City cleaning departments and the operators of squares, stations and event grounds need litter, grit and dust cleared from plazas and footways while people are about. Ride-on sweepers are too large for these places, and sweeping by hand ties up staff for whole shifts. They need an autonomous street sweeper robot that works without a driver, returns to its dock by itself and can be emptied by one person without tools.

It works outdoors in rain, on dusty paving, and stands in summer sun that heats its panels to 60 °C. It must clean right up to walls, and must stop before it reaches a person or the edge of a kerb. Staff must be able to push a dead machine out of the way. Wearing parts should be reachable without dismantling the machine.

The docks are given. Each carries two level contacts on a head that stands 50 mm proud of the dock, with an infrared beacon above them.

It is a middle-priced product: cost matters, but not ahead of safety and uptime. Processes and suppliers are open.

| Subject | Target or limit |
|---|---|
| Volume | 150 a year |
| Swept width in one pass | at least 700 mm |
| Overall size | at most 1,450 long, 1,000 wide, 1,200 mm high |
| Empty mass | at most 160 kg |
| Litter carried | 15 kg |
| Largest common litter | drinks can, 66 mm in diameter |
| Speed on level paving | at least 1.0 m/s |
| Turning round | on a 2.5 m wide footway |
| Ramps | 8 degrees, wet or dry |
| Kerb drops | 120 mm |
| Uneven paving | one wheel 15 mm out of plane, all wheels bearing |
| Running time | 5 h at a mean of 430 W |
| Dock | 48 V, contacts 498 and 539 mm above ground |
| Electronics | IP54 |

---

## What the site asks of the machine

I size for 141 kg empty and 156 kg laden. On an 8 degree ramp gravity pulls with 156 × 9.81 × sin 8° = 213 N. Rolling resistance at 3% adds 46 N. For bumps I double the static load.

The hard parts are cans, walls, people and wet ramps. They settle the layout.

## Choosing the layout

| Question | Taken | Rejected, and why |
|---|---|---|
| Lifting litter | Roller brush; air for dust only | Suction alone: a 450 × 75 mouth at 20 m/s needs 0.68 m³/s. At an assumed 1 kPa and 50% efficiency that is 1.35 kW, against 430 W |
| Reaching walls | 450 roller and two side brushes | A 700 roller alone: with 85 each side for its bearings and drive, it leaves that strip unswept |
| Steering | Two driven rear wheels, front casters | Steered front axle: at 40 degrees the nose sweeps a circle of about 2.7 m. Turning about the driven axle needs 2.2 m |
| Uneven paving | Caster beam rocking on a central pin | Rigid beam: one wheel lifts, and a lifted drive wheel neither drives nor brakes |
| Battery | Just ahead of the driven axle | Front of the machine: 28 kg moved 510 forward takes about 22 points off the driven wheels' share of weight |
| Bin | 324 long, between the drives | 25 litres at the same section would add 400 and make the machine 1.7 m long |

The battery would grip better still at the tail. The filter stands there instead, over the bin, so that shaken dust falls back into it.

## Getting a can into the bin

The steel at the inlet clears the floor by 75, so a 66 can passes under it and bends the rubber fingers. The front guide stands 99 from the roller's core, and the bristles yield round the can. Litter goes over the roller and through a throat 80 high into the bin.

The motor's 1,500 rpm through 20:70 teeth gives 429 rpm and 5.6 m/s at the bristle tips. That could throw litter 1.6 m high; the sill is at 281.

A baffle turns the litter down. The 120 m³/h blower draws air through a slotted grille, then at 0.03 m/s through 1 m² of pleats.

The side brushes lean 5 degrees, so only their fronts touch the floor. Their tips span 870. Lowered by 1 degree, they touch over about 790.

## Drives beside the bin

A straight gearmotor would reach 72 + 142 = 214 inward, to the centre line, and leave no room for a bin. A right-angle gearbox turns the motor upright.

| Axis | Needs | Has |
|---|---|---|
| Drive wheel | 259 N × 0.125 m / 2 = 16.2 N m | 25 N m rated, 45 peak |
| Roller | 130 W × 0.75 / 44.9 rad/s = 2.2 N m | 6 N m |
| Side brush | 30 W × 0.5 / 10.5 rad/s = 1.4 N m | 2.8 N m |
| Roller lift | 12 kg at up to 160 mm = 19 N m | 500 N × 61 mm = 30 N m, fully raised |
| Brush lift | 9 kg at up to 215 mm = 19 N m | 50 N m |

With half the laden weight on the rear wheels, the outer gearbox bearing carries 765 N × 109 / 56 = 1.5 kN at double load. A 6005 is good for about 6.5 kN static.

Both lifts use self-locking screw actuators. The pin's slot in each lever lets a brush ride up over an obstacle.

## A frame that follows the ground

The rails are 30 × 30 × 3 tube. Taken as a 500 span with half the laden machine at its middle, doubled, a rail sees 191 N m: about 101 MPa at the chamber's bolt holes.

Facing down a ramp, each caster carries about 45.9 kg, or 901 N doubled. At 258 from the pin that is 232 N m in the caster beam, about 104 MPa at the pin's hole. S355 leaves a factor above three against yield in both; fatigue at the welds is still to be calculated.

The beam rocks 2 degrees each way: 516 × tan 2° = 18 mm at one wheel.

## Seeing people and edges

On the deck, the roof lidar would have the satellite antenna only about 11 degrees below its horizon. A turret lifts it clear, within the height limit. Lidars at the four corners scan level planes, 240 to 320 above the floor, with protective fields reaching 900.

From 1.31 m/s, 0.25 s of reaction and 2.1 m/s² of braking take 0.74 m. At walls and docks the fields are muted below 0.1 m/s, and the foam bumper takes over at the nose; the tail, which backs into the dock, has none. With the same 0.25 s of reaction, a stop then takes 25 + 2 = 27 of the bumper's 45 mm overtravel, and 25 + 7 = 32 mm down a dry ramp; to be tested. At 0.25 m/s braking alone would take 15 and leave only 0.12 s for reaction. Walls are therefore swept at 0.1 m/s at most, or 360 m an hour.

A stop opens the motor contactor, removes the drivers' torque and closes the wheel brakes. Hand levers under the hood free the brakes for pushing; contacts on them keep the drives off.

## Making 150 a year

Injection tools for panels over a metre long would not pay back at this volume. Forming plugs, laser cutting and welding jigs suit it.

| Pieces | Material | Process and its demands |
|---|---|---|
| Hood, turret | ASA, 3 mm | Vacuum formed; drafted walls, rounded edges |
| Lower shells | ASA, 4 mm | Cut flat, bent hot |
| Frame tubes | S355 | Sawn, MIG welded, powder coated |
| Plates, arms, lugs | S235 | Laser cut; dowel holes reamed |
| Chamber, tunnel, tray | DC01 | Laser cut, bent |
| Bin | Stainless 304 | Laser cut, folded; one side welded on, as the tub is too deep to fold whole |
| Hubs, bearing housings | Aluminium 6061 | Turned |
| Bow shoes, belt guard, exhaust duct | PA12 | Sintered; free shapes without tools |
| Skirts | Natural rubber | Die cut |

A side shell grows about 728 × 40 K × 80 × 10⁻⁶ = 2.3 mm in the sun. Its studs can slide 4 each way.

Motors, gearboxes, wheels, casters, brushes, actuators, battery, sensors and drivers are bought.

## Power and cables

The dock sets 48 V. A 63 Ah lithium iron phosphate pack gives 2,720 Wh at 90% discharge. Consumer limits total 14 + 7 + 2.5 + 6 = 29.5 A, under the 40 A fuse.

The power loom follows the left rail and the signal loom the right. Hood cables cross the hinge in a slack loop to four plug pairs. The electronics sit in a gasketed aluminium box on rubber dampers. Its 45 m³/h filter fan removes an estimated 110 W with a rise of 7 to 8 K. That is above the air under the hood: how hot it gets beneath 60 °C panels, and whether electronics and battery bear it, has to be worked out.

## Building and servicing it

Frame, rocker and casters come first, then the dust path, roller and chamber, drives, side brushes, battery and electronics. Rear panel, shells, wired hood and bin follow.

The roller's brush slides off its shaft to the left once hatch, idler arm, chamber door and the loose hub are off. A drive comes out sideways on its dowelled plate after the side shell and wheel. Two struts lift the hood with 280 N × 181 mm = 51 N m against an estimated 59 N m of weight. At 60 °C their gas gives 58 N m, and more when pushed in, so the hood may rise once unlocked. The struts' force must be chosen anew from their curve and the weighed hood.

## Check against the brief

| Target | Verdict |
|---|---|
| 150 a year | Met by the processes chosen; not costed |
| Swept width | Met: about 790 with brushes lowered 1 degree; wear to be tested |
| Walls | Alongside, the brushes sweep about 85 outside the shell; to be tested. Missed nose-on: the bumper stands about 120 ahead of the brushes, so the controller runs it along each wall. May inside corners be left to a broom? |
| Size | Met: 1,300 × 870 × 1,061 |
| Mass | Estimated 141 kg; to be weighed |
| 15 kg of litter | Met only with grit of about 1.4 kg per litre; missed with lighter litter, as the bin holds 11 litres level. 25 litres would break the length limit; may it be emptied more often instead? |
| Cans | Inlet 75, throat 80; to be tested |
| Speed | Met on the level: 1.0 m/s, the controller's limit for the sake of kerbs; the drives reach 1.31 m/s |
| Turning | Met: 2.2 m circle |
| Ramps | Torque met. Facing down with an empty bin, holding needs an estimated friction of 0.41. To be tested. Wet stone may give less, so the controller backs it down wet ramps. An estimated 57% of its weight then bears on the braked wheels, and tan 8° / 0.57 = 0.25 is enough to hold it, and about 0.30 to climb; to be measured on wet stone. The tail's drop sensors look 152 behind the driven axle. Down a dry ramp a stop takes 100 + 110 = 210 from 0.4 m/s and 75 + 62 = 137 from 0.3 m/s, so it backs down at 0.3 m/s at most; the wet limit is to be found by test |
| Kerbs | Nose sensors look 523 ahead of the casters; a stop from 1.0 m/s takes 488 on dry paving. Slower in the wet, 0.4 m/s in reverse. To be tested. At the drives' full 1.31 m/s a stop would take 736 and miss the edge, so the controller never exceeds 1.0 m/s, mapped kerb or not: 523 − 488 leaves 35, or 7%, on an assumed braking, and 152 − 138 leaves 14 in reverse. That the wheels stop short isn't shown yet: if the measured stops are longer, the sensors must look further out. The nose overhangs the edge in any case, so the controller also keeps the nose behind kerbs mapped beforehand. Still missed at a kerb that the map lacks: there the nose overhangs the edge |
| Paving | Met: 18 mm |
| Running time | 2,720 / 430 = 6.3 h when new, and 5.1 h at 80% health; to be tested. A 50 Ah pack would be 6 kg lighter, but would fall from 5.0 to 4.0 h |
| Dock | Met: 48 V, bars at 498 and 539. The clamp grips stand 23 beyond them, within the head's 50. Finding the dock by its beacon is to be tested |
| IP54 | To be tested on the box; the body is open underneath |
| People | Stop of 0.74 m within the 0.9 m field on dry, level paving; to be tested. Missed for someone lying down: the 200 mm test body for driverless trucks (ISO 3691-4) lies under the scan planes, so the lidars and their slots must come lower. Missed while the fields are muted: the nose then stops only on touch, and the tail has no bumper. There the lidars must switch to short fields instead, which takes a type with an input for it, and the tail needs a safety edge for the last stretch to the dock. The fields, the signals that switch them and an edge clear of dock, clamps and bin have to be worked out; the model that follows has neither. Down a dry ramp braking falls to 2.1 − 1.37 = 0.73 m/s² and a stop from full speed takes 1.5 m, so the controller limits every descent to 0.4 m/s: 0.10 + 0.11 = 0.21 m. The driven wheels then need an estimated friction of nearly 0.8, as braking takes more weight off them than holding does; where paving gives less, the limit must fall. Wet paving needs a limit found by test. These lidars, the tail's edge, the drop sensors' second channel and the tests on wet paving and ramps hold up the release |
| Emptying | Two hand clamps free the bin without tools, and a bail carries it. Missed when it is full: it then weighs about 20 kg, so it must slide out onto a tipping trolley. That has to be worked out, as the bin's floor leaves 138 above the ground and its face hangs 10 lower; the model doesn't have it |
| Pushing | About 41 N of rolling resistance plus gear drag, and the brushes' drag if it died while sweeping; to be tested. On an 8 degree ramp gravity adds 193 N, or 213 N laden, with the brakes freed; a way for staff to hold it there must be found |
| Wearing parts | Roller brush through the hatch, side brushes from below, filter under the hood; to be tested. Missed for belt and drive wheels: a side shell must come off first. They need hatches, which the model lacks |
| Cost | Not costed; to be priced before release |

Two weak spots remain. The flanks and the tail have no pressure-sensitive edge, and the drop sensors act through the control board, not the safety relay. A single fault there can miss a kerb. Each sensor needs a twin, the pair wired to that relay as two channels, and the relay needs more inputs, as its eight are taken. The twins' places, the larger relay and its wiring have to be worked out; the model has none of them.

design.py (build123d, millimetres) builds the pieces and their assembly, and ends with product, the parts list, where each made piece names the folder of its shop programs. Part 1 of 6:

FILE: design.py
"""Autonomous street sweeper. x runs forward from the tail face, y to the left, z up from the floor."""

from contextlib import contextmanager
from functools import cache
from itertools import groupby
from math import acos, atan2, cos, degrees, hypot, pi, radians, sin, sqrt, tan

from build123d import *


# Body
LENGTH, HALF = 1200, 310
TAIL_R, NOSE_R = 30, 140
SHELL_T, HOOD_T = 4, 3
SEAM_TAIL, SEAM_NOSE, SEAM_GAP = 638, 312, 1.5
SEAM = [(200, SEAM_TAIL), (360, 631), (480, 608), (610, 556), (753, 456), (892, 354), (1000, 318), (1090, SEAM_NOSE)]
SILL = [(TAIL_R, 105), (60, 96), (280, 84), (520, 84), (660, 91), (753, 90), (755, 103), (868, 104), (1000, 128), (1095, 136), (LENGTH, 136)]  # the shell's lower edge
SPAT_Z, SPAT_R = 150, 104  # a round lobe of the shell comes down over each wheel
SHELL_SPLIT, SHELL_GAP = 754, 3  # side shell to nose shell, with room to grow in the sun
HATCH_X, HATCH_TOP, HATCH_LAP = (325, 650), 296, 20  # the roller's hatch in the left side
HATCH_SCREWS = [(x, z) for x in (HATCH_X[0] - HATCH_LAP / 2, HATCH_X[1] + HATCH_LAP / 2) for z in (150, HATCH_TOP)]
SEAL_W, SEAL_SQUEEZE = 5, 1  # in the hood's seam
BUMPER_Z, BUMPER_HALF, EDGE_STUD_Y, EDGE_SOCKET = 154, 165, 115, (-20, 176)  # the safety edge's bar, studs and socket
EDGE_DEPTH, EDGE_HALF, EDGE_TIP, EDGE_Z = 60, 198, (1140, 282), (100, 184)  # its foam runs out round the nose's corners
PANEL_HALF, PANEL_Z, PANEL_X, PANEL_T = 270, 370, 2, 2  # rear panel
BIN_HALF, BIN_Z = 134, 128  # the bin's opening in the tail
PLACARD_AT, PLACARD_SIZE = (401, 409), (347, 247)
REFLECTOR_AT, REFLECTOR_SIZE = (74, 121), (68, 17)
WARNING_AT, NOTICE_AT, LABEL_SIZE = (19, 702), (-162, 599), (46, 66)
SILL_SCREWS = [(98, 104), (773, 135)]
TAIL_SCREW = (146, 356)
PANEL_SCREWS = [(260, 398), (260, 608)]

# Slots of the corner lidars: outline from the side (x, z, radius), back wall from above (x, y), y of the inner end, the lidar's foot
REAR_SLOT = dict(side=[(-20, 272), (185, 272, 30), (216, 292, 6), (175, 312, 60), (54, 331, 200), (-20, 335)], plan=[(-20, 194), (80, 222, 60), (250, 335), (-20, 335)], end=200, lidar=(41, 268, 272))
FRONT_SLOT = dict(side=[(1220, 222), (935, 222, 30), (893, 249, 6), (930, 270, 60), (1020, 279, 200), (1220, 289)], plan=[(1220, 90), (1075, 195, 150), (850, 335), (1220, 335)], end=106, lidar=(1131, 241, 222))
POCKET_T, POCKET_DRAFT, POCKET_FLANGE, LEAD_HOLE = 3, 1.2, 8, (16, 10)  # the hole's diameter and height

# Hood
DECK = [(-40, 849), (150, 851), (300, 847), (450, 835), (600, 811), (750, 774), (900, 720), (1040, 648), (1140, 565), (1200, 490), (1250, 405)]  # its centre line
CREASE_DEPTHS = [110, 112, 115, 117, 117, 112, 104, 95, 86, 80, 80, 84, 90]  # below the centre line, at even steps along it
CROWN_R, SHOULDER_Y, SHOULDER_R, EDGE_R = 1430, 232, 35, 14
HOOD_DRAFT, HOOD_TAPER = 1.5, 0.009  # degrees; narrowing of each cheek toward the nose
BOSS_X, BOSS = 117, [(106, 841), (82, 853, 12), (74, 853, 4), (67, 857, 12), (30, 860, 150), (0, 860)]  # a rim round a low dome, as (r, z)
WELL, WELL_R, WELL_LAND = [(274, 864), (330, 816, 30), (460, 816)], 8, 3  # the sunk floor between the turret's fins, from the side
DRAIN_X, DRAIN_Y, DRAIN_OUT_Z, DRAIN_L = 392, -45, 692, 34  # a hose leads the well's rain out through the left cheek
STRIP_H, STRIP_T, STRIP_FROM = 10, 3, 36

# Turret
TURRET_FOOT, TURRET_HALF, TURRET_TOP, TURRET_LEAN, TURRET_T, TURRET_EDGE_R = 840, 149, 972, 21, 3, 5
TURRET_SIDE = [(226, 790), (392, TURRET_TOP, 130), (600, TURRET_TOP, 6), (606, 790)]
TURRET_FRONT, SCOOP, TURRET_DRAFT = [(200, 200), (563, 200), (609, 50, 120)], [(190, 181), (380, 90, 150), (440, 84, 14)], 2  # half of each, from above
WINDOW = [(290, 845), (398, 954, 75), (576, 954, 3), (568, 816, 3), (430, 834)]
WINDOW_SCREWS = [(412, 936), (551, 944), (540, 836), (322, 856)]
WINDOW_GAP, WINDOW_FOAM_T = 1, 1.5
BOND, FORMED_PLAY = 0.15, 0.06  # a glue line, and what a formed wall may run over its size
MATRIX_AT, MATRIX_SIZE, MATRIX_OPENING = (475, 890), (120, 80), (122, 82, 3)
LIDAR_X, LIDAR_D, LIDAR_PLATE_T, LIDAR_PCD = 540, 109, 8, 76
LIDAR_TIERS = (23, 52, 6)  # base, window, cap
LIDAR_SOCKET = 13  # stands out under the turret's roof
TURRET_HOLE_X, TURRET_HOLE_D, TURRET_COLLAR = 530, 30, 15
FOOT_W, FOOT_H, FOOT_X, FOOT_SCREWS, INSERT = 24, 15, (430, 560), [(453, 70), (540, 141)], (6, 8)  # the frame that bolts the turret to the deck
WEEP_AT, WEEP_D = (120, 815), 5  # in the turret's front wall
ANTENNA_X, ANTENNA_D, POST_D, POST_TOP = 1041, 158, 45, 706
ANTENNA_THREAD = (15.875, 25.4 / 11)  # 5/8-11 UNC survey thread
POST_SCREW_Y, POST_LOCK_Z = 15, -20

# Tail fittings, at (y, z)
HINGE_X, HINGE_Y, HINGE_W, HINGE_PITCH, HINGE_REACH, HOOD_OPENS = -8, 217, 55, 30, 18, 65
SONARS, STOP_AT, KEY_AT, DOCK_EYE_AT = [(196, 578), (-169, 514)], (181, 419), (-176, 410), (0, 596)
PANEL_HOLE, RING_D, RING_T = 22.3, 60, 1  # IEC 60947-5-1 mounting hole
DOCK_EYE = (26, 22)
CONTACT_Z, CONTACT_SIZE = (498, 539), (104, 12, 20)
INSULATOR_T, INSULATOR_STUDS, CONTACT_SCREW_Y, TERMINAL_Y, TERMINAL = 6, (128, 60), 22, 42, (10, 8)
CLAMP_Y, CLAMP_Z, CLAMP_HOLES, CLAMP_OPENS = 66, 350, (38, 20), 75
CLAMP_PIVOT, CLAMP_TRUNNION, CLAMP_BAR = (-14, 8), (-17, -18), (-6.3, 48)  # (x, z) from the middle of its base
KEEPER_SCREWS = (27, 36)

# Frame of 30 x 30 x 2 tube
TUBE, TUBE_T, TUBE_R, PLATE_T, SHEET_T = 30, 2, 3, 6, 1.5
HEAVY_T = 3  # the wall of rails, legs and caster beam
COATED_PLAY = 0.4  # in a laser-cut opening that is powder coated and takes a spigot or a square
RAIL_X, RAIL_Y, RAIL_Z = (10, 1150), 217, 390
RAIL_IN, RAIL_OUT, RAIL_FOOT, RAIL_TOP = RAIL_Y - TUBE / 2, RAIL_Y + TUBE / 2, RAIL_Z - TUBE / 2, RAIL_Z + TUBE / 2
BATTERY_BEARERS, ACTUATOR_X, NOSE_X, TUNNEL_BEARERS = (261, 417), 825, RAIL_X[1] - TUBE / 2, (75, 290)  # the rear bearer's welds keep clear of the wheel tabs' threads
POST_H, RIVET_NUT_D = 155, 9
BRACKET_T, BRACKET_STUD, STUD_BASE = 3, 150, 1.5
SHELL_FLOAT, STUD_SLEEVE = 4, (8, BRACKET_T + 0.5)  # a side shell's stud slides so far each way: 2.1 for 40 K of sun, the rest for the frame's scatter
DROP_TILT, DROP_REACH, DROP_T, NOSE_DROP, TAIL_DROP = 40, 30, 2, (1178, 152), (38, 141)  # drop sensors look down and outward, past the wheels' tracks; (x, z) of their brackets
STUD_Y, STUD_X = HALF - SHELL_T - STUD_BASE, LENGTH - SHELL_T - STUD_BASE
TAB_T, TAB_DROP, WHEEL_TAB_X, WHEEL_TAB_SCREWS = 5, 22, 57, (32, 43)

# Running gear
AXLE_X, WHEEL_R, RIM_R, WHEEL_W, WHEEL_Y = 190, 125, 100, 70, 226
DRIVE_Y, DRIVE_BOLTS, DRIVE_PILOT, DRIVE_RATIO, DRIVE_MOTOR_IN = 214, 70, 50, 30, 36
MOTOR_PLATE, MOTOR_PLATE_SCREWS = (150, 92), (128, 70)  # each gearmotor comes out sideways on its plate
PLATE_DOWEL_FIT, IDLER_DOWEL_FIT, DOWEL_FLOAT = 8.05, 5.05, 1  # of two dowels one sits in a hole, the other in a slot with so much room each way along their line
CASTER_X, CASTER_Y, CASTER_R, CASTER_TRAIL, CASTER_H, CASTER_BOLTS, PAD_T = 690, 258, 40, 35, 108, (80, 60), 8
BEAM_TOP = CASTER_H + PAD_T + TUBE
RELEASE_AT, RELEASE_LEVER, RELEASE_T, RELEASE_SWING = (188, 24), 150, 3, 25  # a brake's hand release: above the axle, outside the gearbox's face

# The caster beam rocks under a bolster, so that all four wheels bear on twisted paving
ROCKER_Z, ROCKER_SWING, ROCKER_PIN, ROCKER_BORE, ROCKER_BOSS = BEAM_TOP - TUBE / 2, 2, 12, 14, 20
BOLSTER, BOLSTER_FOOT, CHEEK_T, HORN_PLAY = 40, BEAM_TOP + 10, 5, 0.5
BOLSTER_TOP, ROCKER_HALF = BOLSTER_FOOT + BOLSTER, BOLSTER / 2 - 1.4

# Roller and chamber
ROLLER_X, ROLLER_R, ROLLER_HALF, CORE_D = 470, 125, 225, 60
ROLLER_PIVOT, ROLLER_LIFT, ROLLER_DROP = (625, 165), 15, 11.5  # degrees up, and down for 30 of the bristles' bite and wear
BAR_D, BAR_HALF = 25, 248
ARM_Y, PIVOT_Y, BEARING_Y, BELT_Y, PULLEY_W = BAR_HALF - PLATE_T, BAR_HALF + 1.5, 239, 259, 22
HOUSING_PILOT, HOUSING_PCD, CROSS_PIN_Y = 50, 64, 212
BELT_PITCH, TEETH, BELT_SPAN, BELT_SLOPE = 5, (20, 70), 234.1, 60  # HTD 700-5M
ROLLER_AT = (ROLLER_X - ROLLER_PIVOT[0], ROLLER_R - ROLLER_PIVOT[1])
MOTOR_AT = (ROLLER_AT[0] + BELT_SPAN * cos(radians(BELT_SLOPE)), ROLLER_AT[1] + BELT_SPAN * sin(radians(BELT_SLOPE)))
GUARD_SCREWS = [(ROLLER_AT[0] + s * cos(radians(BELT_SLOPE)), ROLLER_AT[1] + s * sin(radians(BELT_SLOPE))) for s in (80, 175)]
GUARD_Y, MOTOR_PCD, IDLER_SCREWS, IDLER_DOWELS = BAR_HALF + SHEET_T, 62, [(0, 55), (0, 83)], [(0, 39), (0, 99)]
CHAMBER_X, CHAMBER_Z, GUIDE_BROW, GUIDE_KNEE, GUIDE_R = (335, 606), (50, 361), 360, 242, 150
CHAMBER_SCREWS, THROAT, DOOR_R, DOOR_ANGLES = (375, 485), (119, 281, CHAMBER_Z[1]), 150, (54, 83, 112, 141)  # the throat's half width, sill and top: 80 high, for an inlet of 76
SKIRT_Z, SKIRT_T, SKIRT_GAP, CLAMP_STRIP_T = 58, 3, 4, 2
INLET_Z, FINGERS, FINGER_T = 84, 20, 1.5  # the front skirt hangs higher: its steel clears a 66 can, and litter bends its thin fingers
CROSS_SKIRT, SIDE_SKIRT = (460, (-190, 0, 190)), (270, (-95, -50, 50, 95))  # length, places of the screws

# Side brushes
BRUSH_PIVOT, BRUSH_ARM, BRUSH_Y, BRUSH_R, BRUSH_TILT, BRUSH_LIFT = (765, 165), 215, 260, 175, 5, 7.5
BRUSH_ARM_T, BRUSH_MOTOR_PCD, BRUSH_PCD, BRUSH_HUB_H, BRUSH_DISC = 8, 60, 48, 28, (44, 12)
BRUSH_DROP = 2  # degrees down for the bristles' bite and wear
BRUSH_SEAT = -50  # the disc's top, under the pivot
BRUSH_H = (BRUSH_PIVOT[1] - (BRUSH_ARM + BRUSH_R) * sin(radians(BRUSH_TILT))) / cos(radians(BRUSH_TILT)) + BRUSH_SEAT
SPRING_ARM, SPRING_X, EYE_H = 85, 850, 14

# Lifts and gas struts
LEVER, LEVER_FLOAT, LEVER_Y, ROLLER_LEVER, BRUSH_LEVER, ACTUATOR_Z = 110, 8, 45, 79, 6, 352
ACTUATOR_ENDS = (166, 216)  # from pin to pin, drawn in and run out
PIN_D, PIN_HOLE, FORK_W = 8, 8.5, 20  # the holes leave room for the powder coat
STRUT_FOOT, STRUT_HEAD, STRUT_Y, STRUT_TUBE, STRUT_ROD = (335, RAIL_Z), (170, 690), 275, 285, 270
BOW_X, BOW_HALF, DOUBLER_D, DOUBLER_T = 215, 298, 150, 9
CONE_Y, CONE_SEAT, CONE_D, HOOD_SWITCH_Y, LOCK_Z = 125, 9, 24, -96, 425
HOOD_GROWTH = 4  # each way, by heat and build

# Bin, tunnel and filter
TUNNEL_X, TUNNEL_HALF, TUNNEL_Z, TUNNEL_SEAM = (9, 331), 129, (130, 363), 342
SLIDE_Y, SLIDE_Z, SLIDE_T, BIN_T, BIN_W, BIN_TOP, BIN_FRONT, HEM = 90, 190, 6, 1.2, 122, 348, 330, 9
BIN_TRAVEL, BIN_STOP_X, BIN_STOP_T, BIN_EAR, BIN_LIP, LEDGE = 340, 124, 5, 24, 20, (10, 2)
EAR_PLAY = 5  # under the stop, with the bin flat on its slides
EAR_TOP = TUNNEL_Z[1] - BIN_STOP_T - EAR_PLAY
BAIL_AT, BAIL_REACH, BAIL_W, BAIL_T, BAIL_PLAY = (150, 306), 98, 20, 6, 0.5
BAIL_SWING, BAIL_NUT, BAIL_STOP_ARM = 65, BAIL_W / 2 + 5, 22  # folded aft or raised by so many degrees, it bears on the flats of two nuts
BAIL_REST = (BAIL_AT[0] - BAIL_REACH / 2, BAIL_AT[1] - BAIL_NUT)
BAIL_STOP = tuple(Vector(BAIL_AT) + Vector(-BAIL_STOP_ARM, BAIL_NUT).rotate(Axis.Z, -BAIL_SWING))[:2]
BIN_FACE_T, BIN_FACE_TOP, BIN_PLAY = 3, PANEL_Z - 2, 0.2
FOAM_T, FOAM_SET = 6, 4  # foam gaskets, free and squeezed
SPACER_D, SPACER_GRIP = 8, 7.7  # spacers take the screws' force, and stay in the gaskets' smaller holes
BIN_FLOOR = TUNNEL_Z[0] + SHEET_T + SLIDE_T
BIN_SWITCH_AT, FILL_SENSOR_X, SWITCH_L = (305, 268), 26, 48
FILTER_X, FILTER_PACK, FILTER_FLANGE, FILTER_SCREWS, FLANGE_T = BIN_STOP_X, (130, 240, 100), (172, 308), (110, 286), 4  # over the bin's rear half
DECK_TOP, FILTER_Z = TUNNEL_Z[1] + SHEET_T, 395
GRILLE_SLOT, GRILLE_PITCH, GRILLE_ROWS = (53, 6), (77, 9), 25  # in the deck, each side of the bin's stop
BAFFLE = [(262, TUNNEL_Z[1]), (240, TUNNEL_Z[1]), (196, 312)]  # from the side
COVER_Z, COVER_ROOM, COVER_DRAFT, COVER_T, COVER_RIM_T = FILTER_Z + FLANGE_T + 2 * FOAM_SET, (150, 260, 145), 3, 3, 3.3  # its rim thins less in forming
FAN_Z, FAN_INLET, FAN_PCD, FAN_OUTLET, SHAKER_HOLE = COVER_Z + COVER_ROOM[2] + COVER_T + FORMED_PLAY, 70, 110, (48, 35), (30, -96)
SHAKER_PLUG = (-160, FAN_Z - 23)  # y, z

# Battery and electronics
STRAP_W, STRAP_T, STRAP_TOE = TUBE, 3, 10
BATTERY_X, BATTERY_SIZE, TRAY_T, TRAY_LIP, TRAY_SCREW_Y = sum(BATTERY_BEARERS) / 2, (230, 300, 240), 2, 36, 173  # close ahead of the driven axle
MAT_T, BATTERY_PAD, PAD_SET, PAD_Y = 3, (50, 30, 10), 7.5, 115  # rubber under the pack; sponge pads round it, free and squeezed
STRAP_HALF, STRAP_H = BATTERY_SIZE[1] / 2 + PAD_SET, MAT_T + BATTERY_SIZE[2] + PAD_SET
TRAY_HALF, TRAY_LEDGE = BATTERY_SIZE[0] / 2 + PAD_SET + TRAY_T, RAIL_IN - 1
BOX_X, BOX_HALF, BOX_H, BOX_T, DAMPER_X, DAMPER_H = (675, 1025), 240, 150, 2, (697, 1003), 15
BOX_Z = RAIL_TOP + DAMPER_H
BOX_FLOOR, BOX_MID = BOX_Z + BOX_T, sum(BOX_X) / 2
LID_SCREWS = (280, 2 * BOX_HALF + 24)
AERIAL_AT, AERIAL_STUD = (885, -90), 12  # the router's aerial stands on the lid, which is its ground plane, under the plastic hood
VENT_Z, VENT_D, VENT_SIZE, VENT_SCREWS, INTAKE_Y, OUTLET_Y = 488, 86, 116, 104, -20, -60
STANDOFF_H, BOARD_T, BOARD_SIZE, BOARD_HOLES = 10, 1.6, (150, 96), [(x, y) for x in (-70, 0, 70) for y in (-43, 43)]
BOARDS = {"Power board": (845, 53), "Control board": (845, -53)}
PINS = {  # the nets of each board's connectors, from pin 1 on
    "Power board": {"J1": "GND BAT", "J2": "BUS BAT", "J3": "GND TRACTION", "J4": "GND ROLLER", "J5": "FAN FAN_PWM GND FAN_TACH", "J6": "GND CONVERTER", "J7": "GND DOCK",
                    "J8": "PRECHARGE_COIL FAN_PWM FAN_TACH BUS_SENSE DOCK_SENSE GND"},
    "Control board": {"J1": "GND +24V", "J2": "SAFE24 SAFE_AUX COIL GND BRUSH_FEED LIFT_FEED AUX24 AUX24", "J3": "SAFE24 SAFE24 ROLLER_UP BRUSH_UP LEFT_LOW RIGHT_LOW ROLLER_DOWN BRUSH_DOWN",
                      "J4": "PRECHARGE_COIL FAN_PWM FAN_TACH BUS_SENSE DOCK_SENSE GND", "J5": "SHAKER SAFE_AUX BIN_FULL AUX24 SONAR_L SONAR_R DOCK_IR CAN_H GND GND GND GND +5V +5V +5V CAN_L",
                      "J6": "CLOCK CLOCK DATA_L DATA_R STRIP +5V +5V GND GND AUX24", "J7": "AUX24 DROP_L GND AUX24 DROP_R GND", "J8": "CAN_H CAN_L GND COMPUTER", "J9": "ROUTER GND",
                      "J10": "GND CAN_L CAN_H", "J11": "AUX24 GND", "J12": "+3V3 ROLLER_AT GND +3V3 BRUSH_AT GND -",  # its empty seventh way keeps this plug out of the drop sensors' 24 V sockets
                      "J13": "AUX24 TAIL_DROP_L GND AUX24 TAIL_DROP_R GND"},
}
UNIT_FOOT = 3
UNITS = {  # middle, size
    "Traction driver": ((815, 153), (150, 90, 32)),
    "Roller driver": ((955, 153), (110, 76, 32)),
    "Main fuse": ((720, 82), (70, 26, 22)),
    "Contactor": ((720, 30), (64, 44, 50)),
    "Converter": ((975, 53), (70, 96, 30)),
    "Safety relay": ((708, -145), (45, 96, 45)),
    "Router": ((975, -53), (70, 96, 28)),
    "Computer": ((815, -153), (150, 90, 40)),
    "Navigation receiver": ((955, -153), (90, 70, 28)),
}
SOCKETS = {  # kind and place on the unit's top
    "Traction driver": {"supply": ("XT60", 0, -30), "can in": ("JST XH 3", 36, -30), "can out": ("JST XH 3", 58, -30), "left motor": ("Mini-Fit 2x3", -22, 28), "right motor": ("Mini-Fit 2x3", -22, 4),
                        "left feedback": ("Micro-Fit 2x4", 24, 28), "right feedback": ("Micro-Fit 2x4", 24, 4), "safety in": ("Micro-Fit 2x4", -48, -30), "safety out": ("Micro-Fit 2x2", 58, 20)},
    "Roller driver": {"supply": ("XT30", -40, -24), "can": ("JST XH 3", -40, -4), "safety": ("Micro-Fit 2x2", -36, 20), "motor": ("MR30", 14, 22), "hall": ("JST XH 5", 14, 2)},
    "Main fuse": {"in": ("ring M5", -15, 0), "out": ("ring M5", 15, 0)},
    "Contactor": {"in": ("ring M5", 16, -11), "out": ("ring M5", 16, 11), "coil": ("Micro-Fit 2x2", -18, -10)},
    "Converter": {"in": ("XT30", -18, 30), "out": ("pluggable 5.08 2", -18, -30)},
    "Safety relay": {"tail": ("pluggable 3.81 10", 0, -16), "nose": ("pluggable 3.81 10", 0, -32), "outputs": ("pluggable 5.08 8", 0, 31), "feedback": ("pluggable 3.81 2", -16, 14),
                     "drivers": ("pluggable 3.81 7", 7, 14), "brakes": ("pluggable 3.81 4", -11, -1), "tail field": ("pluggable 3.81 4", 11, -1)},
    "Router": {"supply": ("Micro-Fit 2x1", -18, 30), "computer": ("RJ45", -18, -4), "lidar": ("RJ45", 14, -30), "aerial": ("SMA", 18, 10)},
    "Computer": {"supply": ("Micro-Fit 2x2", 30, 32), "network": ("RJ45", 56, 30), "receiver": ("USB-A", 60, 10), "left rear": ("USB-A", -6, -10), "right rear": ("USB-A", -6, -28),
                 "left front": ("USB-A", 18, -10), "right front": ("USB-A", 18, -28)},
    "Navigation receiver": {"computer": ("USB-C", -10, 18), "antenna": ("SMA", 26, -16)},
}
SOCKET_H, SOCKET_SIZES = 5, {"XT60": (18, 10), "XT30": (12, 7), "MR30": (14, 7), "JST XH 3": (12, 7), "JST XH 4": (14, 7), "JST XH 5": (17, 7), "Mini-Fit 2x3": (16, 11), "Micro-Fit 2x4": (16, 8), "Micro-Fit 2x2": (10, 8), "Micro-Fit 2x1": (8, 6),
                             "pluggable 5.08 2": (12, 12), "pluggable 5.08 8": (42, 12), "pluggable 3.81 2": (10, 10), "pluggable 3.81 4": (17, 10), "pluggable 3.81 7": (28, 10), "pluggable 3.81 10": (40, 10),
                             "ring M5": (10, 10), "RJ45": (16, 15), "USB-A": (16, 8), "USB-C": (11, 5), "SMA": (7, 7)}
GROMMET_HOLE, LOOM_Z, BOX_MOUNTS = 36, 520, (725, 890)
REAR_GROMMETS, FRONT_GROMMET, FLOOR_GROMMETS = [(212, LOOM_Z), (-212, LOOM_Z), (120, LOOM_Z)], (-208, 490), [(708, 160), (715, -45)]
MOUNT_H, MOUNT_PITCH, RAIL_MOUNT_X, PANEL_MOUNT_Z, CHEEK_MOUNT = 6, 100, 540, 455, (55, 710)  # cable tie mounts
HOOD_MOUNTS = [(130, -205, 0), (260, -170, 0), (490, -135, 25), (600, -80, 25), (710, -40, 10), (830, -25, 5), (940, -12, 5)]  # x, y, heading
HOOD_PLUGS = {  # kind, place, the harness that goes on from it, nets
    "data": ("M12 8", (375, -160, 812), "Turret loom", ""),
    "displays": ("Micro-Fit 2x4", (375, -188, 808), "Turret loom", "CLOCK CLOCK DATA_L DATA_R +5V +5V GND GND"),
    "aerial": ("SMA", (375, -135, 812), "Antenna lead", ""),
    "light": ("Micro-Fit 2x1", (375, -210, 803), "Strip lead", "STRIP AUX24"),
}
DRIVE_SOCKETS, DRIVE_TOP = {"motor": (-5, 17), "feedback": (19, 12)}, 236  # across the encoder's cap, diameter

MIN, MID, MAX = Align.MIN, Align.CENTER, Align.MAX
ON, UNDER = (MID, MID, MIN), (MID, MID, MAX)
CUT, COMMON = Mode.SUBTRACT, Mode.INTERSECT
SIDES = (1, -1)  # left, right
UP, DOWN, FORE, AFT, LEFT, RIGHT = (0, 0, 1), (0, 0, -1), (1, 0, 0), (-1, 0, 0), (0, 1, 0), (0, -1, 0)


def side_plane(y):
    """Sketch in (x, z) at y; it extrudes toward -y."""
    return Plane.XZ.offset(-y)


def cross_plane(x):
    """Sketch in (y, z) at x; it extrudes toward +x."""
    return Plane.YZ.offset(x)


def level(z):
    return Plane.XY.offset(z)


def facing(point, way, x=None):
    """The place at a point whose z axis points that way."""
    way = Vector(way).normalized()
    x = Vector(x or (LEFT if abs(way.X) > 0.9 else FORE))
    return Location(Plane(point, x_dir=x - way * x.dot(way), z_dir=way))


def outline(corners):
    """A face through corners (u, v) or (u, v, radius)."""
    points, runs = [Vector(c[0], c[1]) for c in corners], []
    for k, (corner, p) in enumerate(zip(corners, points)):
        a, b = (points[k - 1] - p).normalized(), (points[(k + 1) % len(points)] - p).normalized()
        r, half = corner[2] if len(corner) > 2 else 0, radians(a.get_angle(b)) / 2
        runs.append([p + a * (r / tan(half)), p + (a + b).normalized() * (r / sin(half) - r), p + b * (r / tan(half))] if r else [p])
    edges = []
    for run, after in zip(runs, runs[1:] + runs[:1]):
        edges += [Edge.make_three_point_arc(*run)] if len(run) == 3 else []
        edges += [Edge.make_line(run[-1], after[0])] if (run[-1] - after[0]).length > 1e-6 else []
    face = Face(Wire(edges))
    return face if face.normal_at().Z > 0 else outline(corners[::-1])


def shifted(corners, by, closed=True):
    """The same corners moved to the left of their run; radii keep their centres."""
    points, out = [Vector(c[0], c[1]) for c in corners], []
    for k, (corner, p) in enumerate(zip(corners, points)):
        a, b = (p - points[k - 1]).normalized(), (points[(k + 1) % len(points)] - p).normalized()
        if not closed:
            a, b = (b if k == 0 else a), (a if k == len(points) - 1 else b)
        q = p + Vector(-a.Y - b.Y, a.X + b.X) * (by / (1 + a.dot(b)))
        r = corner[2] - by * (1 if a.cross(b).Z > 0 else -1) if len(corner) > 2 and corner[2] else 0
        out.append((q.X, q.Y, max(r, 0)))
    return out


def grown(corners, by):
    turn = sum(a[0] * b[1] - b[0] * a[1] for a, b in zip(corners, corners[1:] + corners[:1]))
    return outline(shifted(corners, -by if turn > 0 else by))


def folded(path, t):
    """The section of a bent sheet: one face follows the path, the metal lies to its left. The inner radius is t unless a corner names the path's own."""
    corners = [path[0]]
    for a, p, b in zip(path, path[1:], path[2:]):
        left = (p[0] - a[0]) * (b[1] - p[1]) > (p[1] - a[1]) * (b[0] - p[0])
        corners.append(p if len(p) > 2 else (*p, 2 * t if left else t))
    corners.append(path[-1])
    return outline(corners + shifted(corners, t, closed=False)[::-1])


def mirrored(points):
    """Points (y, z) on both sides of the centre plane."""
    return [(s * p[0], *p[1:]) for s in SIDES for p in points]


def grid(w, h, at=(0, 0)):
    return [(at[0] + i * w / 2, at[1] + j * h / 2) for i in (-1, 1) for j in (-1, 1)]


def circle_of(n, d, start=0, at=(0, 0)):
    return [(at[0] + d / 2 * cos(radians(start + 360 * k / n)), at[1] + d / 2 * sin(radians(start + 360 * k / n))) for k in range(n)]


def bores(plane, points, d, depth=2000):
    """Cutters for holes at points of a plane, reaching depth to both sides of it."""
    return [Solid.make_cylinder(d / 2, 2 * depth, Plane(plane.from_local_coords((p[0], p[1], -depth)), x_dir=plane.x_dir, z_dir=plane.z_dir)) for p in points]


def block(x0, x1, y0, y1, z0, z1):
    return Solid.make_box(abs(x1 - x0), abs(y1 - y0), abs(z1 - z0), Plane((min(x0, x1), min(y0, y1), min(z0, z1))))


def half_section(corners):
    """Corners (r, z) of a piece that is revolved about z."""
    return Plane.XZ * outline(corners)


def rod(d, start, end):
    way = Vector(end) - Vector(start)
    return Solid.make_cylinder(d / 2, way.length, Plane(start, z_dir=way))


def disc(d, z0, z1, at=(0, 0)):
    return rod(d, (*at, z0), (*at, z1))


def hexagon(across, z0, z1):
    return Solid.extrude(level(z0) * outline(circle_of(6, across / cos(pi / 6))), (0, 0, z1 - z0))


def round_about(circles):
    """The face that a band round circles (u, v, radius) shuts in; they are listed anticlockwise."""
    pairs = list(zip(circles, circles[1:] + circles[:1]))
    turns = [atan2(b[1] - a[1], b[0] - a[0]) - acos((a[2] - b[2]) / hypot(b[0] - a[0], b[1] - a[1])) for a, b in pairs]
    rim = lambda c, t: Vector(c[0] + c[2] * cos(t), c[1] + c[2] * sin(t))
    edges = []
    for k, (a, b) in enumerate(pairs):
        middle = turns[k - 1] + (turns[k] - turns[k - 1]) % (2 * pi) / 2
        edges += [Edge.make_three_point_arc(rim(a, turns[k - 1]), rim(a, middle), rim(a, turns[k])), Edge.make_line(rim(a, turns[k]), rim(b, turns[k]))]
    return Face(Wire(edges))


def oblong(w, h, r=0, at=(0, 0)):
    return outline([(at[0] + i * w / 2, at[1] + j * h / 2, r) for i, j in ((-1, -1), (1, -1), (1, 1), (-1, 1))])


def thread(male, d, start, end, pitch=None):
    return {"male": male, "d": d, "pitch": pitch or COARSE[d], "from": list(start), "to": list(end)}


def tapped(d, points, z0, z1):
    return [thread(False, d, (*p, z0), (*p, z1)) for p in points]


COARSE = {3: 0.5, 4: 0.7, 5: 0.8, 6: 1, 8: 1.25, 10: 1.5, 12: 1.75}
S235, DC01, INOX, ALU, ALU_SHEET, ACETAL = "mild steel S235", "steel DC01", "stainless steel 304", "aluminium 6061-T6", "aluminium 5052-H32", "acetal (POM)"
S355 = "structural steel S355"
WHITE, BLACK, GREY, ZINC, SILVER = "#f2f3f4 paint", "#0d0f12 paint", "#4a4f55 paint", "zinc steel", "aluminium"
PIECES = {}


def made(name, material, finish, **more):
    """Enters a piece that the shop makes in the list of pieces."""
    PIECES[name] = {"folder": name.lower().replace(" ", "_"), "material": material, "finish": finish, **more}
    return cache


def bought(name, sold_as, finish=None, grams=None, **more):
    """Enters a bought piece in the list of pieces."""
    PIECES[name] = {"bought": sold_as, **{k: v for k, v in dict(finish=finish, grams=grams, **more).items() if v}}
    return cache


# ---------------------------------------------------------------- skin


def over_seam(rise):
    """All that lies above the hood's seam, raised by so much."""
    points = [Vector(x, 400, z + rise) for x, z in SEAM]
    frame = [points[-1], Vector(1300, 400, SEAM_NOSE + rise), Vector(1300, 400, 1000), Vector(-100, 400, 1000), Vector(-100, 400, SEAM_TAIL + rise), points[0]]
    rim = Wire([Edge.make_spline(points, [Vector(FORE), Vector(FORE)]), *(Edge.make_line(a, b) for a, b in zip(frame, frame[1:]))])
    return Solid.extrude(Face(rim), (0, -800, 0))


def cheek_y(x, z):
    """Half the hood's width."""
    return HALF + 1.5 - HOOD_TAPER * x - (z - SEAM_TAIL) * tan(radians(HOOD_DRAFT))


@cache
def hood_walls(inset):
    """The drafted prism of tail, cheeks and nose."""
    foot = SEAM_NOSE - 60
    tail, nose = PANEL_X - (SEAM_TAIL - foot) * tan(radians(HOOD_DRAFT)), LENGTH + 1.5
    plan = [(tail, -cheek_y(tail, foot), TAIL_R + 10), (nose, -cheek_y(nose, foot), NOSE_R), (nose, cheek_y(nose, foot), NOSE_R), (tail, cheek_y(tail, foot), TAIL_R + 10)]
    with BuildPart() as walls:
        extrude(level(foot) * grown(plan, -inset), 640, taper=HOOD_DRAFT)
    return walls.part


def sky_section(depth, inset):
    """The air over the deck, across it: shoulder slope, shoulder, crown, shoulder, shoulder slope."""
    a = SHOULDER_Y / CROWN_R
    centre = Vector((CROWN_R - SHOULDER_R) * sin(a), (CROWN_R - SHOULDER_R) * cos(a) - CROWN_R)
    to_crease = Vector(HALF - 2, -depth) - centre
    b = atan2(to_crease.X, to_crease.Y) - acos(SHOULDER_R / to_crease.length)
    arc = [centre + Vector(sin(t), cos(t)) * (SHOULDER_R - inset) for t in (a, (a + b) / 2, b)]
    foot = arc[2] + Vector(1, -tan(b)) * (HALF + 25 - arc[2].X)
    left = [*arc, foot, Vector(foot.X, 420)]
    right = [Vector(-p.X, p.Y) for p in left]
    straight = [*left[2:], *right[:1:-1]]
    return Wire([Edge.make_three_point_arc(right[0], (0, -inset), left[0]), Edge.make_three_point_arc(*left[:3]),
                 *(Edge.make_line(p, q) for p, q in zip(straight, straight[1:])), Edge.make_three_point_arc(*right[2::-1])])


@cache
def hood_body(inset):
    """The hood as a solid, its faces moved in by inset."""
    spine, last = Edge.make_spline([Vector(x, 0, z) for x, z in DECK]), len(CREASE_DEPTHS) - 1
    sky = Solid.make_loft([Plane(spine @ (k / last), x_dir=LEFT, z_dir=spine % (k / last)) * sky_section(depth, inset) for k, depth in enumerate(CREASE_DEPTHS)])
    with BuildPart() as hood:
        add(hood_walls(inset))
        add(sky, mode=CUT)
        deck = [f for f in hood.faces() if f.normal_at().Z > 0.2]
        fillet([e for f in deck for e in f.edges() if sum(e in g.edges() for g in deck) == 1], EDGE_R - inset)
        revolve(Pos(BOSS_X, 0, 0) * half_section([*shifted(BOSS, inset, closed=False), (0, BOSS[0][1] - 25)]), Axis((BOSS_X, 0, 0), UP))
    return hood.part


def both_halves(half):
    return half + [(p[0], -p[1], *p[2:]) for p in half[::-1]]


@cache
def hood_form(inset):
    """The hood with the well in its deck."""
    floor = shifted(WELL, -inset, closed=False)
    with BuildPart() as well:
        extrude(level(TURRET_TOP + 1) * grown(both_halves([*SCOOP[:2], (*SCOOP[2][:2], 31)]), inset - WELL_R - WELL_LAND), -185, taper=TURRET_DRAFT)
        extrude(side_plane(200) * outline([*floor, (floor[-1][0], floor[0][1])]), 400, mode=COMMON)
        sloping = [f for f in well.faces() if f.normal_at().Z < -0.5]
        fillet([e for f in sloping for e in f.edges() if sum(e in g.edges() for g in sloping) == 1 and e.center().Z < floor[0][1] - 1], WELL_R + inset)
    with BuildPart() as hood:
        add(hood_body(inset))
        add(well.part, mode=CUT)
        deck = min(hood.faces(), key=lambda f: f.distance_to((LIDAR_X, 0, TURRET_FOOT)))
        fillet(deck.inner_wires().sort_by(Axis.X)[-1].edges(), WELL_R - inset)
    return hood.part


@cache
def on_deck(x, y):
    """The place on the hood's outside over (x, y), with z along the surface's normal."""
    point, normal = max(hood_body(0).find_intersection_points(Axis((x, y, 0), UP)), key=lambda hit: hit[0].Z)
    return facing(point, normal)


def turret_face(side):
    """The plane of a leaning side of the turret."""
    return Plane((0, side * TURRET_HALF, TURRET_FOOT), x_dir=FORE, z_dir=(0, side * cos(radians(TURRET_LEAN)), sin(radians(TURRET_LEAN))))


def on_turret(points, side=-1):
    """Points (x, z) of the side view as points of that plane."""
    return [(p[0], -side * (p[1] - TURRET_FOOT) / cos(radians(TURRET_LEAN)), *p[2:]) for p in points]


def turret_wedge(inset):
    half = lambda z: TURRET_HALF - inset / cos(radians(TURRET_LEAN)) - (z - TURRET_FOOT) * tan(radians(TURRET_LEAN))
    return Solid.extrude(cross_plane(200) * outline([(-half(760), 760), (half(760), 760), (half(1000), 1000), (-half(1000), 1000)]), (450, 0, 0))


@cache
def turret_body(inset):
    with BuildPart() as turret:
        extrude(side_plane(200) * grown(TURRET_SIDE, -inset), 400)
        add(turret_wedge(inset), mode=COMMON)
        extrude(level(780) * grown(both_halves(TURRET_FRONT), -inset), 200, taper=TURRET_DRAFT, mode=COMMON)
        extrude(level(TURRET_TOP + 1) * grown(both_halves(SCOOP), inset), -185, taper=TURRET_DRAFT, mode=CUT)
    return turret.part


def turret_form(inset):
    """The turret with its edges rounded, so far inside its skin."""
    return offset(turret_body(TURRET_EDGE_R), TURRET_EDGE_R - inset, mode=Mode.PRIVATE)


@cache
def shell_room(inset):
    plan = [(0, -HALF, TAIL_R), (LENGTH, -HALF, NOSE_R), (LENGTH, HALF, NOSE_R), (0, HALF, TAIL_R)]
    return Solid.extrude(grown(plan, -inset), (0, 0, 700))


def slot_room(slot, by=0):
    """The air in a left corner slot, grown all round; behind the shell its roof rises 3 in 100 more, for draft."""
    *side, (x, z) = slot["side"]
    side.append((x, z + 0.03 * abs(x - side[-1][0])))
    core = Solid.extrude(side_plane(400) * grown(side, -POCKET_T), (0, -400, 0)) & Solid.extrude(grown(slot["plan"], -POCKET_T), (0, 0, 500))
    return core.offset_3d(None, POCKET_T + by)


def slot_opening(slot):
    end, floor = slot["end"], slot["lidar"][2]
    from_the_end = cross_plane(-50) * outline([(end, floor - 0.5, 45), (400, floor - 0.5), (400, 400), (end, 400)])
    return Solid.extrude(side_plane(0) * outline(slot["side"]), (0, 400, 0)) & Solid.extrude(from_the_end, (LENGTH + 100, 0, 0))


@cache
def lower_shell():
    heights = [BIN_Z + (SILL[0][1] - BIN_Z) * k / 4 for k in range(5)]  # the lower edge falls round the tail's corner
    corner = Solid.make_loft([Pos(TAIL_R, HALF - TAIL_R) * Rot(0, 0, 180 - 22.5 * k) * half_section([(20, -1), (40, -1), (40, z), (20, z)]).outer_wire() for k, z in enumerate(heights)], ruled=True)
    under_sill = Solid.extrude(side_plane(400) * outline([(TAIL_R, 0), *SILL, (LENGTH + 10, SILL[-1][1]), (LENGTH + 10, 0)]), (0, -800, 0))
    with BuildPart() as shell:
        add(shell_room(0))
        add(shell_room(SHELL_T), mode=CUT)
        add(over_seam(-SEAM_GAP), mode=CUT)
        add(under_sill - across(2 * SPAT_R, (AXLE_X, SPAT_Z), 400), mode=CUT)
        for cutter in (corner, block(-1, TAIL_R, 0, HALF - TAIL_R, 0, BIN_Z), slot_opening(REAR_SLOT), slot_opening(FRONT_SLOT)):
            add([cutter, cutter.mirror(Plane.XZ)], mode=CUT)
        add([block(-1, 10, -PANEL_HALF - 1, PANEL_HALF + 1, PANEL_Z - 1, 700), block(-1, 10, -BIN_HALF, BIN_HALF, 0, 700)], mode=CUT)
    return shell.part


@cache
def post_seat():
    """The deck under the antenna's post, seen from the post's top."""
    return Pos(-ANTENNA_X, 0, -POST_TOP) * on_deck(ANTENNA_X, 0)


def nose_x(z):
    return LENGTH + 1.5 - (z - SEAM_NOSE + 60) * tan(radians(HOOD_DRAFT))


def on_cheek(x, z, side):
    """The place on the outside of the hood's cheek, with z along its normal and x up."""
    return facing((x, side * cheek_y(x, z), z), (HOOD_TAPER, side, tan(radians(HOOD_DRAFT))), UP)


def foot_screws():
    return [on_deck(x, s * y) for x, y in FOOT_SCREWS for s in SIDES]


DRAIN_PLACES = [Pos(DRAIN_X, DRAIN_Y, WELL[-1][1]), on_cheek(DRAIN_X, DRAIN_OUT_Z, 1)]
HINGE_PLACES = [Pos(HINGE_X, s * HINGE_Y, SEAM_TAIL) for s in SIDES]
LEAF_PLACES = [at * Rot(0, HOOD_DRAFT, 0) for at in HINGE_PLACES]
LEAF_BACK, LEAF_T = PANEL_X - HINGE_X, 9
LOCK_PLACE = facing((nose_x(LOCK_Z), 0, LOCK_Z), (1, 0, tan(radians(HOOD_DRAFT))))
STRIP_LEAD = (STRIP_FROM + 14, SEAM_TAIL + SEAM_GAP + 6)


@made("Hood", "ASA", WHITE)
def make_hood():
    with BuildPart() as hood:
        add(hood_form(0))
        add(hood_form(HOOD_T), mode=CUT)
        add(over_seam(SEAM_GAP), mode=COMMON)
        holes = [on_deck(ANTENNA_X, 0) * disc(5.5, -10, 10, (0, s * POST_SCREW_Y)) for s in SIDES]
        holes += [at * rod(5.5, (0, s * HINGE_PITCH / 2, HINGE_REACH), (20, s * HINGE_PITCH / 2, HINGE_REACH)) for at in LEAF_PLACES for s in SIDES]
        holes += [on_deck(TURRET_HOLE_X, 0) * disc(TURRET_HOLE_D, -10, 10), on_deck(ANTENNA_X, 0) * disc(16, -10, 10)]
        holes += [at * disc(PANEL_HOLE, -10, 10) for at in (LOCK_PLACE, *DRAIN_PLACES)] + [at * disc(5.5, -10, 10) for at in foot_screws()]
        add(holes + bores(side_plane(-HALF), [STRIP_LEAD], 6, 10), mode=CUT)
    return hood.part


@bought("Light strip", "side-bending polyurethane LED strip 10 x 3, 24 V 10 W, with its lead", "#cfdc6a plastic", 110, material="TPU")
def make_light_strip():
    with BuildPart() as strip:
        add(hood_walls(-STRIP_T))
        add(hood_walls(0), mode=CUT)
        add(over_seam(SEAM_GAP), mode=COMMON)
        add([over_seam(SEAM_GAP + STRIP_H), block(-50, STRIP_FROM, -400, 400, 0, 900)], mode=CUT)
    return strip.part


@bought("Hood seal", "self-adhesive soft EPDM foam strip 5 x 4, from the reel", "black rubber", 25, material="foam")
def make_hood_seal():
    with BuildPart() as seal:  # keeps rain out of the seam; the hood's rim sinks into it
        add(shell_room(1))
        add(shell_room(1 + SEAL_W), mode=CUT)
        add(over_seam(-SEAM_GAP), mode=COMMON)
        add(over_seam(SEAM_GAP + SEAL_SQUEEZE), mode=CUT)
    return seal.part


@made("Turret", "ASA", WHITE)
def make_turret():
    outside, inside = turret_form(0), turret_form(TURRET_T)
    with BuildPart() as turret:
        add(outside)
        add(inside, mode=CUT)
        add(Pos(0, 0, BOND) * hood_body(0), mode=CUT)
        add(bores(level(TURRET_TOP), circle_of(3, LIDAR_PCD, 180, (LIDAR_X, 0)), 5.5, 4) + bores(level(TURRET_TOP), [(LIDAR_X, 0)], 24, 4), mode=CUT)
        for s in SIDES:
            extrude(turret_face(s) * oblong(*MATRIX_OPENING, on_turret([MATRIX_AT], s)[0]), TURRET_T, both=True, mode=CUT)
            add(bores(turret_face(s), on_turret(WINDOW_SCREWS, s), 6, 4), mode=CUT)
        add(bores(cross_plane(TURRET_SIDE[-1][0]), mirrored([WEEP_AT]), WEEP_D, 40), mode=CUT)
    return turret.part


@made("Turret foot", "PA12", "grey plastic")
def make_turret_foot():
    with BuildPart() as foot:  # lapped and bonded inside the turret's walls, bedded in sealant and screwed to the deck; open toward the weep holes
        add(block(*FOOT_X, -200, 200, TURRET_SIDE[0][1] + 10, TURRET_TOP - 50))
        add(turret_body(TURRET_T), mode=COMMON)
        add(Pos(0, 0, FOOT_H) * hood_body(0), mode=COMMON)
        add(Pos(0, 0, BOND) * hood_body(0), mode=CUT)
        add(turret_wedge(TURRET_T + FOOT_W) & block(SCOOP[-1][0] + FOOT_W, LENGTH, -200, 200, 0, TURRET_TOP), mode=CUT)
        add([at * disc(INSERT[0], -1, INSERT[1] + 2) for at in foot_screws()], mode=CUT)
    return foot.part


def display_window(side):
    with BuildPart() as window:
        extrude(outline(on_turret(WINDOW, side)), 2)
        add(bores(Plane.XY, on_turret(WINDOW_SCREWS, side), 4.5), mode=CUT)
    return window.part


@made("Left window", "acrylic", "#07090f plastic")
def make_left_window():
    return display_window(1)

@made("Right window", "acrylic", "#07090f plastic")
def make_right_window():
    return display_window(-1)


@made("Window gasket", "foam", "black rubber")
def make_window_gasket():
    with BuildPart() as gasket:  # squeezed to the height of the rivet nuts' heads
        extrude(outline(on_turret(WINDOW)), WINDOW_FOAM_T / 2, both=True)
        extrude(oblong(MATRIX_SIZE[0] + 1, MATRIX_SIZE[1] + 1, 2, on_turret([MATRIX_AT])[0]), WINDOW_FOAM_T, both=True, mode=CUT)
        add(bores(Plane.XY, on_turret(WINDOW_SCREWS), 8.7), mode=CUT)
    return gasket.part


@bought("Display", "LED matrix module 12 x 8, 5 V 3 W, serial input", "#2c3320 plastic", 70)
def make_display():
    with BuildPart() as display:
        extrude(oblong(*MATRIX_SIZE, 2), -8)
        extrude(oblong(*SOCKET_SIZES["JST XH 4"], 1), -8 - SOCKET_H)
        with GridLocations(MATRIX_SIZE[0] / 13, MATRIX_SIZE[1] / 9, 12, 8):
            Box(5, 5, 1, align=UNDER, mode=CUT)
    return display.part


@made("Lidar plate", ALU, WHITE)
def make_lidar_plate():
    half = [(-92, 93, 3), (46, 90, 8), (58, 45, 60)]
    with BuildPart() as plate:
        extrude(outline(both_halves(half)), LIDAR_PLATE_T)
        add(bores(Plane.XY, circle_of(3, LIDAR_PCD, 180), 5.5) + bores(Plane.XY, circle_of(2, LIDAR_PCD, 90), 4) + bores(Plane.XY, [(0, 0)], 24), mode=CUT)
    return plate.part


ROOF_LIDAR = "16-line 3D lidar, 109 x 81, power over Ethernet 12 W"


@bought("Lidar base", ROOF_LIDAR, "#d9dbde paint", 420, threads=tapped(5, circle_of(3, LIDAR_PCD, 180), 0, 12))
def make_lidar_base():
    with BuildPart() as base:
        Cylinder(LIDAR_D / 2, LIDAR_TIERS[0], align=ON)
        Cylinder(8, LIDAR_SOCKET, align=UNDER)
        add(bores(Plane.XY, circle_of(3, LIDAR_PCD, 180), 5, 12) + bores(Plane.XY, circle_of(2, LIDAR_PCD, 90), 4.05, 6), mode=CUT)
    return base.part


@bought("Lidar window", ROOF_LIDAR, "#0b3558 plastic", 370)
def make_lidar_window():
    with BuildPart() as window:
        Cylinder(LIDAR_D / 2 - 0.5, LIDAR_TIERS[1], align=ON)
    return window.part


@bought("Lidar cap", ROOF_LIDAR, "#d9dbde paint", 80)
def make_lidar_cap():
    with BuildPart() as cap:
        Cylinder(LIDAR_D / 2, LIDAR_TIERS[2], align=ON)
        fillet(cap.edges().sort_by(Axis.Z)[-1], 3)
    return cap.part


@made("Antenna post", ALU, WHITE)
def make_antenna_post():
    with BuildPart() as post:
        Cylinder(POST_D / 2, 100, align=UNDER)
        split(bisect_by=Plane(post_seat()))
        add([disc(13.5, -100, 0), disc(ANTENNA_THREAD[0], -14, 0), rod(5, (0, 0, POST_LOCK_Z), (0, -POST_D, POST_LOCK_Z))], mode=CUT)
        add([post_seat() * disc(5, -1, 11, (0, s * POST_SCREW_Y)) for s in SIDES] + [post_seat() * disc(4.2, 0, 14, (0, s * POST_SCREW_Y)) for s in SIDES], mode=CUT)
    return post.part


GNSS = "GNSS survey antenna 158 mm on a hollow 5/8-11 stud, with its coaxial lead"


@bought("Antenna", GNSS, "#eceef0 plastic", 330)
def make_antenna():
    r = ANTENNA_D / 2
    with BuildPart() as dish:
        revolve(half_section([(0, 26), (22, 26), (30, 36), (r - 2, 43), (r - 2, 47), (r, 47), (r, 53, 4), (35, 66, 150), (0, 66)]))
    return dish.part


@bought("Antenna stud", GNSS, "blackened steel", 70, threads=[thread(True, ANTENNA_THREAD[0], (0, 0, 0), (0, 0, -11), ANTENNA_THREAD[1])])
def make_antenna_stud():
    r = ANTENNA_THREAD[0] / 2
    with BuildPart() as stud:
        revolve(half_section([(0, -26), (6.5, -26), (6.5, -11), (r, -11), (r, 0), (13, 0), (13, 5), (10, 5), (10, 12), (18, 16), (18, 26), (0, 26)]))
    return stud.part


def side_shell(side):
    with BuildPart() as shell:
        add(lower_shell())
        add(block(-1, SHELL_SPLIT - SHELL_GAP / 2, 0, side * 400, 0, 700), mode=COMMON)
        add(bores(side_plane(side * HALF), SILL_SCREWS[:1], 6.5, 6) + bores(cross_plane(0), mirrored([TAIL_SCREW]), 6.5, 6), mode=CUT)
        if side > 0:
            extrude(side_plane(HALF) * outline([(HATCH_X[0], 0), (HATCH_X[1], 0), (HATCH_X[1], HATCH_TOP, 15), (HATCH_X[0], HATCH_TOP, 15)]), SHELL_T, mode=CUT)
            add(bores(side_plane(HALF), HATCH_SCREWS, 6, 6), mode=CUT)
    return shell.part


@made("Left shell", "ASA", BLACK)
def make_left_shell():
    return side_shell(1)


@made("Right shell", "ASA", BLACK)
def make_right_shell():
    return side_shell(-1)


@made("Roller hatch", "ASA", BLACK)
def make_roller_hatch():
    rear, front, top = HATCH_X[0] - HATCH_LAP, HATCH_X[1] + HATCH_LAP, HATCH_TOP + HATCH_LAP
    with BuildPart() as hatch:  # idler arm, chamber door and brush come out through it
        extrude(side_plane(0) * outline([(rear, SILL[3][1], 8), (front, SILL[4][1] + 1, 8), (front, top, 20), (rear, top, 20)]), SHELL_T)
        add(bores(Plane.XZ, HATCH_SCREWS, 4.5), mode=CUT)
    return hatch.part


@made("Nose shell", "ASA", BLACK)
def make_nose_shell():
    with BuildPart() as shell:
        add(lower_shell())
        add(block(SHELL_SPLIT + SHELL_GAP / 2, LENGTH + 1, -400, 400, 0, 700), mode=COMMON)
        add(bores(side_plane(0), SILL_SCREWS[1:], 5.5), mode=CUT)
        add(bores(cross_plane(LENGTH), mirrored([(EDGE_STUD_Y, BUMPER_Z)]), 8, 6) + bores(cross_plane(LENGTH), [EDGE_SOCKET], 13, 6), mode=CUT)
    return shell.part


EDGE_STUD = SHELL_T + TUBE + 10


@bought("Safety edge", "pressure-sensitive foam safety bumper 60 deep with 45 of overtravel, shaped to order on its aluminium carrier, 8k2, two M6 studs and an M8 socket", "#141517 plastic", 750,
        threads=[thread(True, 6, (0, s * EDGE_STUD_Y, 0), (-EDGE_STUD, s * EDGE_STUD_Y, 0)) for s in SIDES])
def make_safety_edge():
    (x, y), (low, top) = EDGE_TIP, EDGE_Z
    plan = both_halves([(x - 20, y), (x, y), (LENGTH + EDGE_DEPTH, EDGE_HALF, 40)])
    wing = [(EDGE_HALF - 8, low, 20), (EDGE_HALF + 35, SILL[-1][1] + 4, 20), (y, SILL[-1][1] + 4), (y, top)]
    home = Pos(-LENGTH, 0, -BUMPER_Z)
    with BuildPart() as edge:  # low enough to meet a 120 kerb, high enough for a can and an 8 degree ramp
        extrude(home * (level(low) * outline(plan)), top - low)
        extrude(home * (cross_plane(x - 20) * outline(wing + [(-p[0], *p[1:]) for p in wing[::-1]])), 200, mode=COMMON)
        add(home * shell_room(0), mode=CUT)
        add(home * block(0, x + 18, -HALF, HALF, 0, top), mode=CUT)
        add([rod(6, (0, s * EDGE_STUD_Y, 0), (-EDGE_STUD, s * EDGE_STUD_Y, 0)) for s in SIDES])
    return edge.part


CORNER_LIDAR_PCD = 44


def pocket_place(slot, side):
    """A pocket's own origin lies on its long back wall, and it leaves its plug along its z axis."""
    a, b = (Vector(p[0], side * p[1], slot["lidar"][2]) for p in slot["plan"][1:3])
    inward = max(((b - a).cross(Vector(way)).normalized() for way in (UP, DOWN)), key=lambda v: -side * v.Y)
    return facing((a + b) / 2, inward - Vector(UP) * tan(radians(POCKET_DRAFT)), b - a)


def in_pocket(solid, slot, side):
    """A solid of the left corner, as the pocket of that side sees it."""
    return pocket_place(slot, side).inverse() * (solid if side > 0 else solid.mirror(Plane.XZ))


def lidar_pocket(slot, side):
    """Lines a corner slot from behind and carries its lidar."""
    (x, y, z), own = slot["lidar"], lambda solid: in_pocket(solid, slot, side)
    room = own(slot_room(slot) & shell_room(SHELL_T)).bounding_box()
    holes = [rod(LEAD_HOLE[0], (x, y, z + LEAD_HOLE[1]), (x, 0, z + LEAD_HOLE[1])), *bores(level(z), circle_of(2, CORNER_LIDAR_PCD, 0, (x, y)), 3.4, 5)]
    with BuildPart() as pocket:
        extrude(oblong(room.size.X + 2 * POCKET_FLANGE, room.size.Y + 2 * POCKET_FLANGE, 0, tuple(room.center())), 200, both=True)
        add(own(shell_room(SHELL_T + POCKET_T)), mode=CUT)
        add(own(slot_room(slot, POCKET_T)))
        add(own(shell_room(SHELL_T)), mode=COMMON)
        add([own(solid) for solid in (slot_room(slot), *holes)], mode=CUT)
    return pocket.part


@made("Left rear pocket", "ASA", "#0d0f12 plastic")
def make_left_rear_pocket():
    return lidar_pocket(REAR_SLOT, 1)


@made("Right rear pocket", "ASA", "#0d0f12 plastic")
def make_right_rear_pocket():
    return lidar_pocket(REAR_SLOT, -1)


@made("Left front pocket", "ASA", "#0d0f12 plastic")
def make_left_front_pocket():
    return lidar_pocket(FRONT_SLOT, 1)


@made("Right front pocket", "ASA", "#0d0f12 plastic")
def make_right_front_pocket():
    return lidar_pocket(FRONT_SLOT, -1)


CORNER_LIDAR = "planar guarding lidar 66 x 48, 5 V 2 W, with USB data and two self-testing protective-field contacts on an 8-pin M8 socket"


@bought("Corner lidar", CORNER_LIDAR, "black plastic", 110, threads=tapped(3, circle_of(2, CORNER_LIDAR_PCD), 0, 8))
def make_corner_lidar():
    with BuildPart() as base:
        Cylinder(33, 17, align=ON)
        add(rod(11, (0, 0, LEAD_HOLE[1]), (0, -35, LEAD_HOLE[1])))
        add(bores(Plane.XY, circle_of(2, CORNER_LIDAR_PCD), 3, 8), mode=CUT)
    return base.part


@bought("Corner lidar dome", CORNER_LIDAR, "#1d5561 plastic", 60)
def make_corner_lidar_dome():
    with BuildPart() as dome:
        revolve(half_section([(0, 17), (32, 17), (31, 48, 3), (0, 48)]))
    return dome.part


@made("Placard", "PET", "#2450a8 plastic")
def make_placard():
    with BuildPart() as placard:
        extrude(oblong(*PLACARD_SIZE, 4), 0.5)
    return placard.part


@bought("Reflector", "self-adhesive red reflector 68 x 17", "#6e1c1f plastic", 4, material="acrylic")
def make_reflector():
    with BuildPart() as reflector:
        extrude(oblong(*REFLECTOR_SIZE, 2), 2)
    return reflector.part


bought("Warning label", "self-adhesive warning label 46 x 66", "#e6df9a plastic", 1, material="PET")


@bought("Notice label", "self-adhesive prohibition label 46 x 66", "#dcdbe6 plastic", 1, material="PET")
def make_label():
    with BuildPart() as label:
        extrude(oblong(*LABEL_SIZE, 2), 0.3)
    return label.part


# ---------------------------------------------------------------- tail


def insulator_studs():
    return grid(*INSULATOR_STUDS, (0, sum(CONTACT_Z) / 2))


def keeper_holes():
    return mirrored([(CLAMP_Y, CLAMP_Z + z) for z in KEEPER_SCREWS])


def hinge_holes():
    return mirrored([(HINGE_Y + s * HINGE_PITCH / 2, SEAM_TAIL - HINGE_REACH) for s in SIDES])
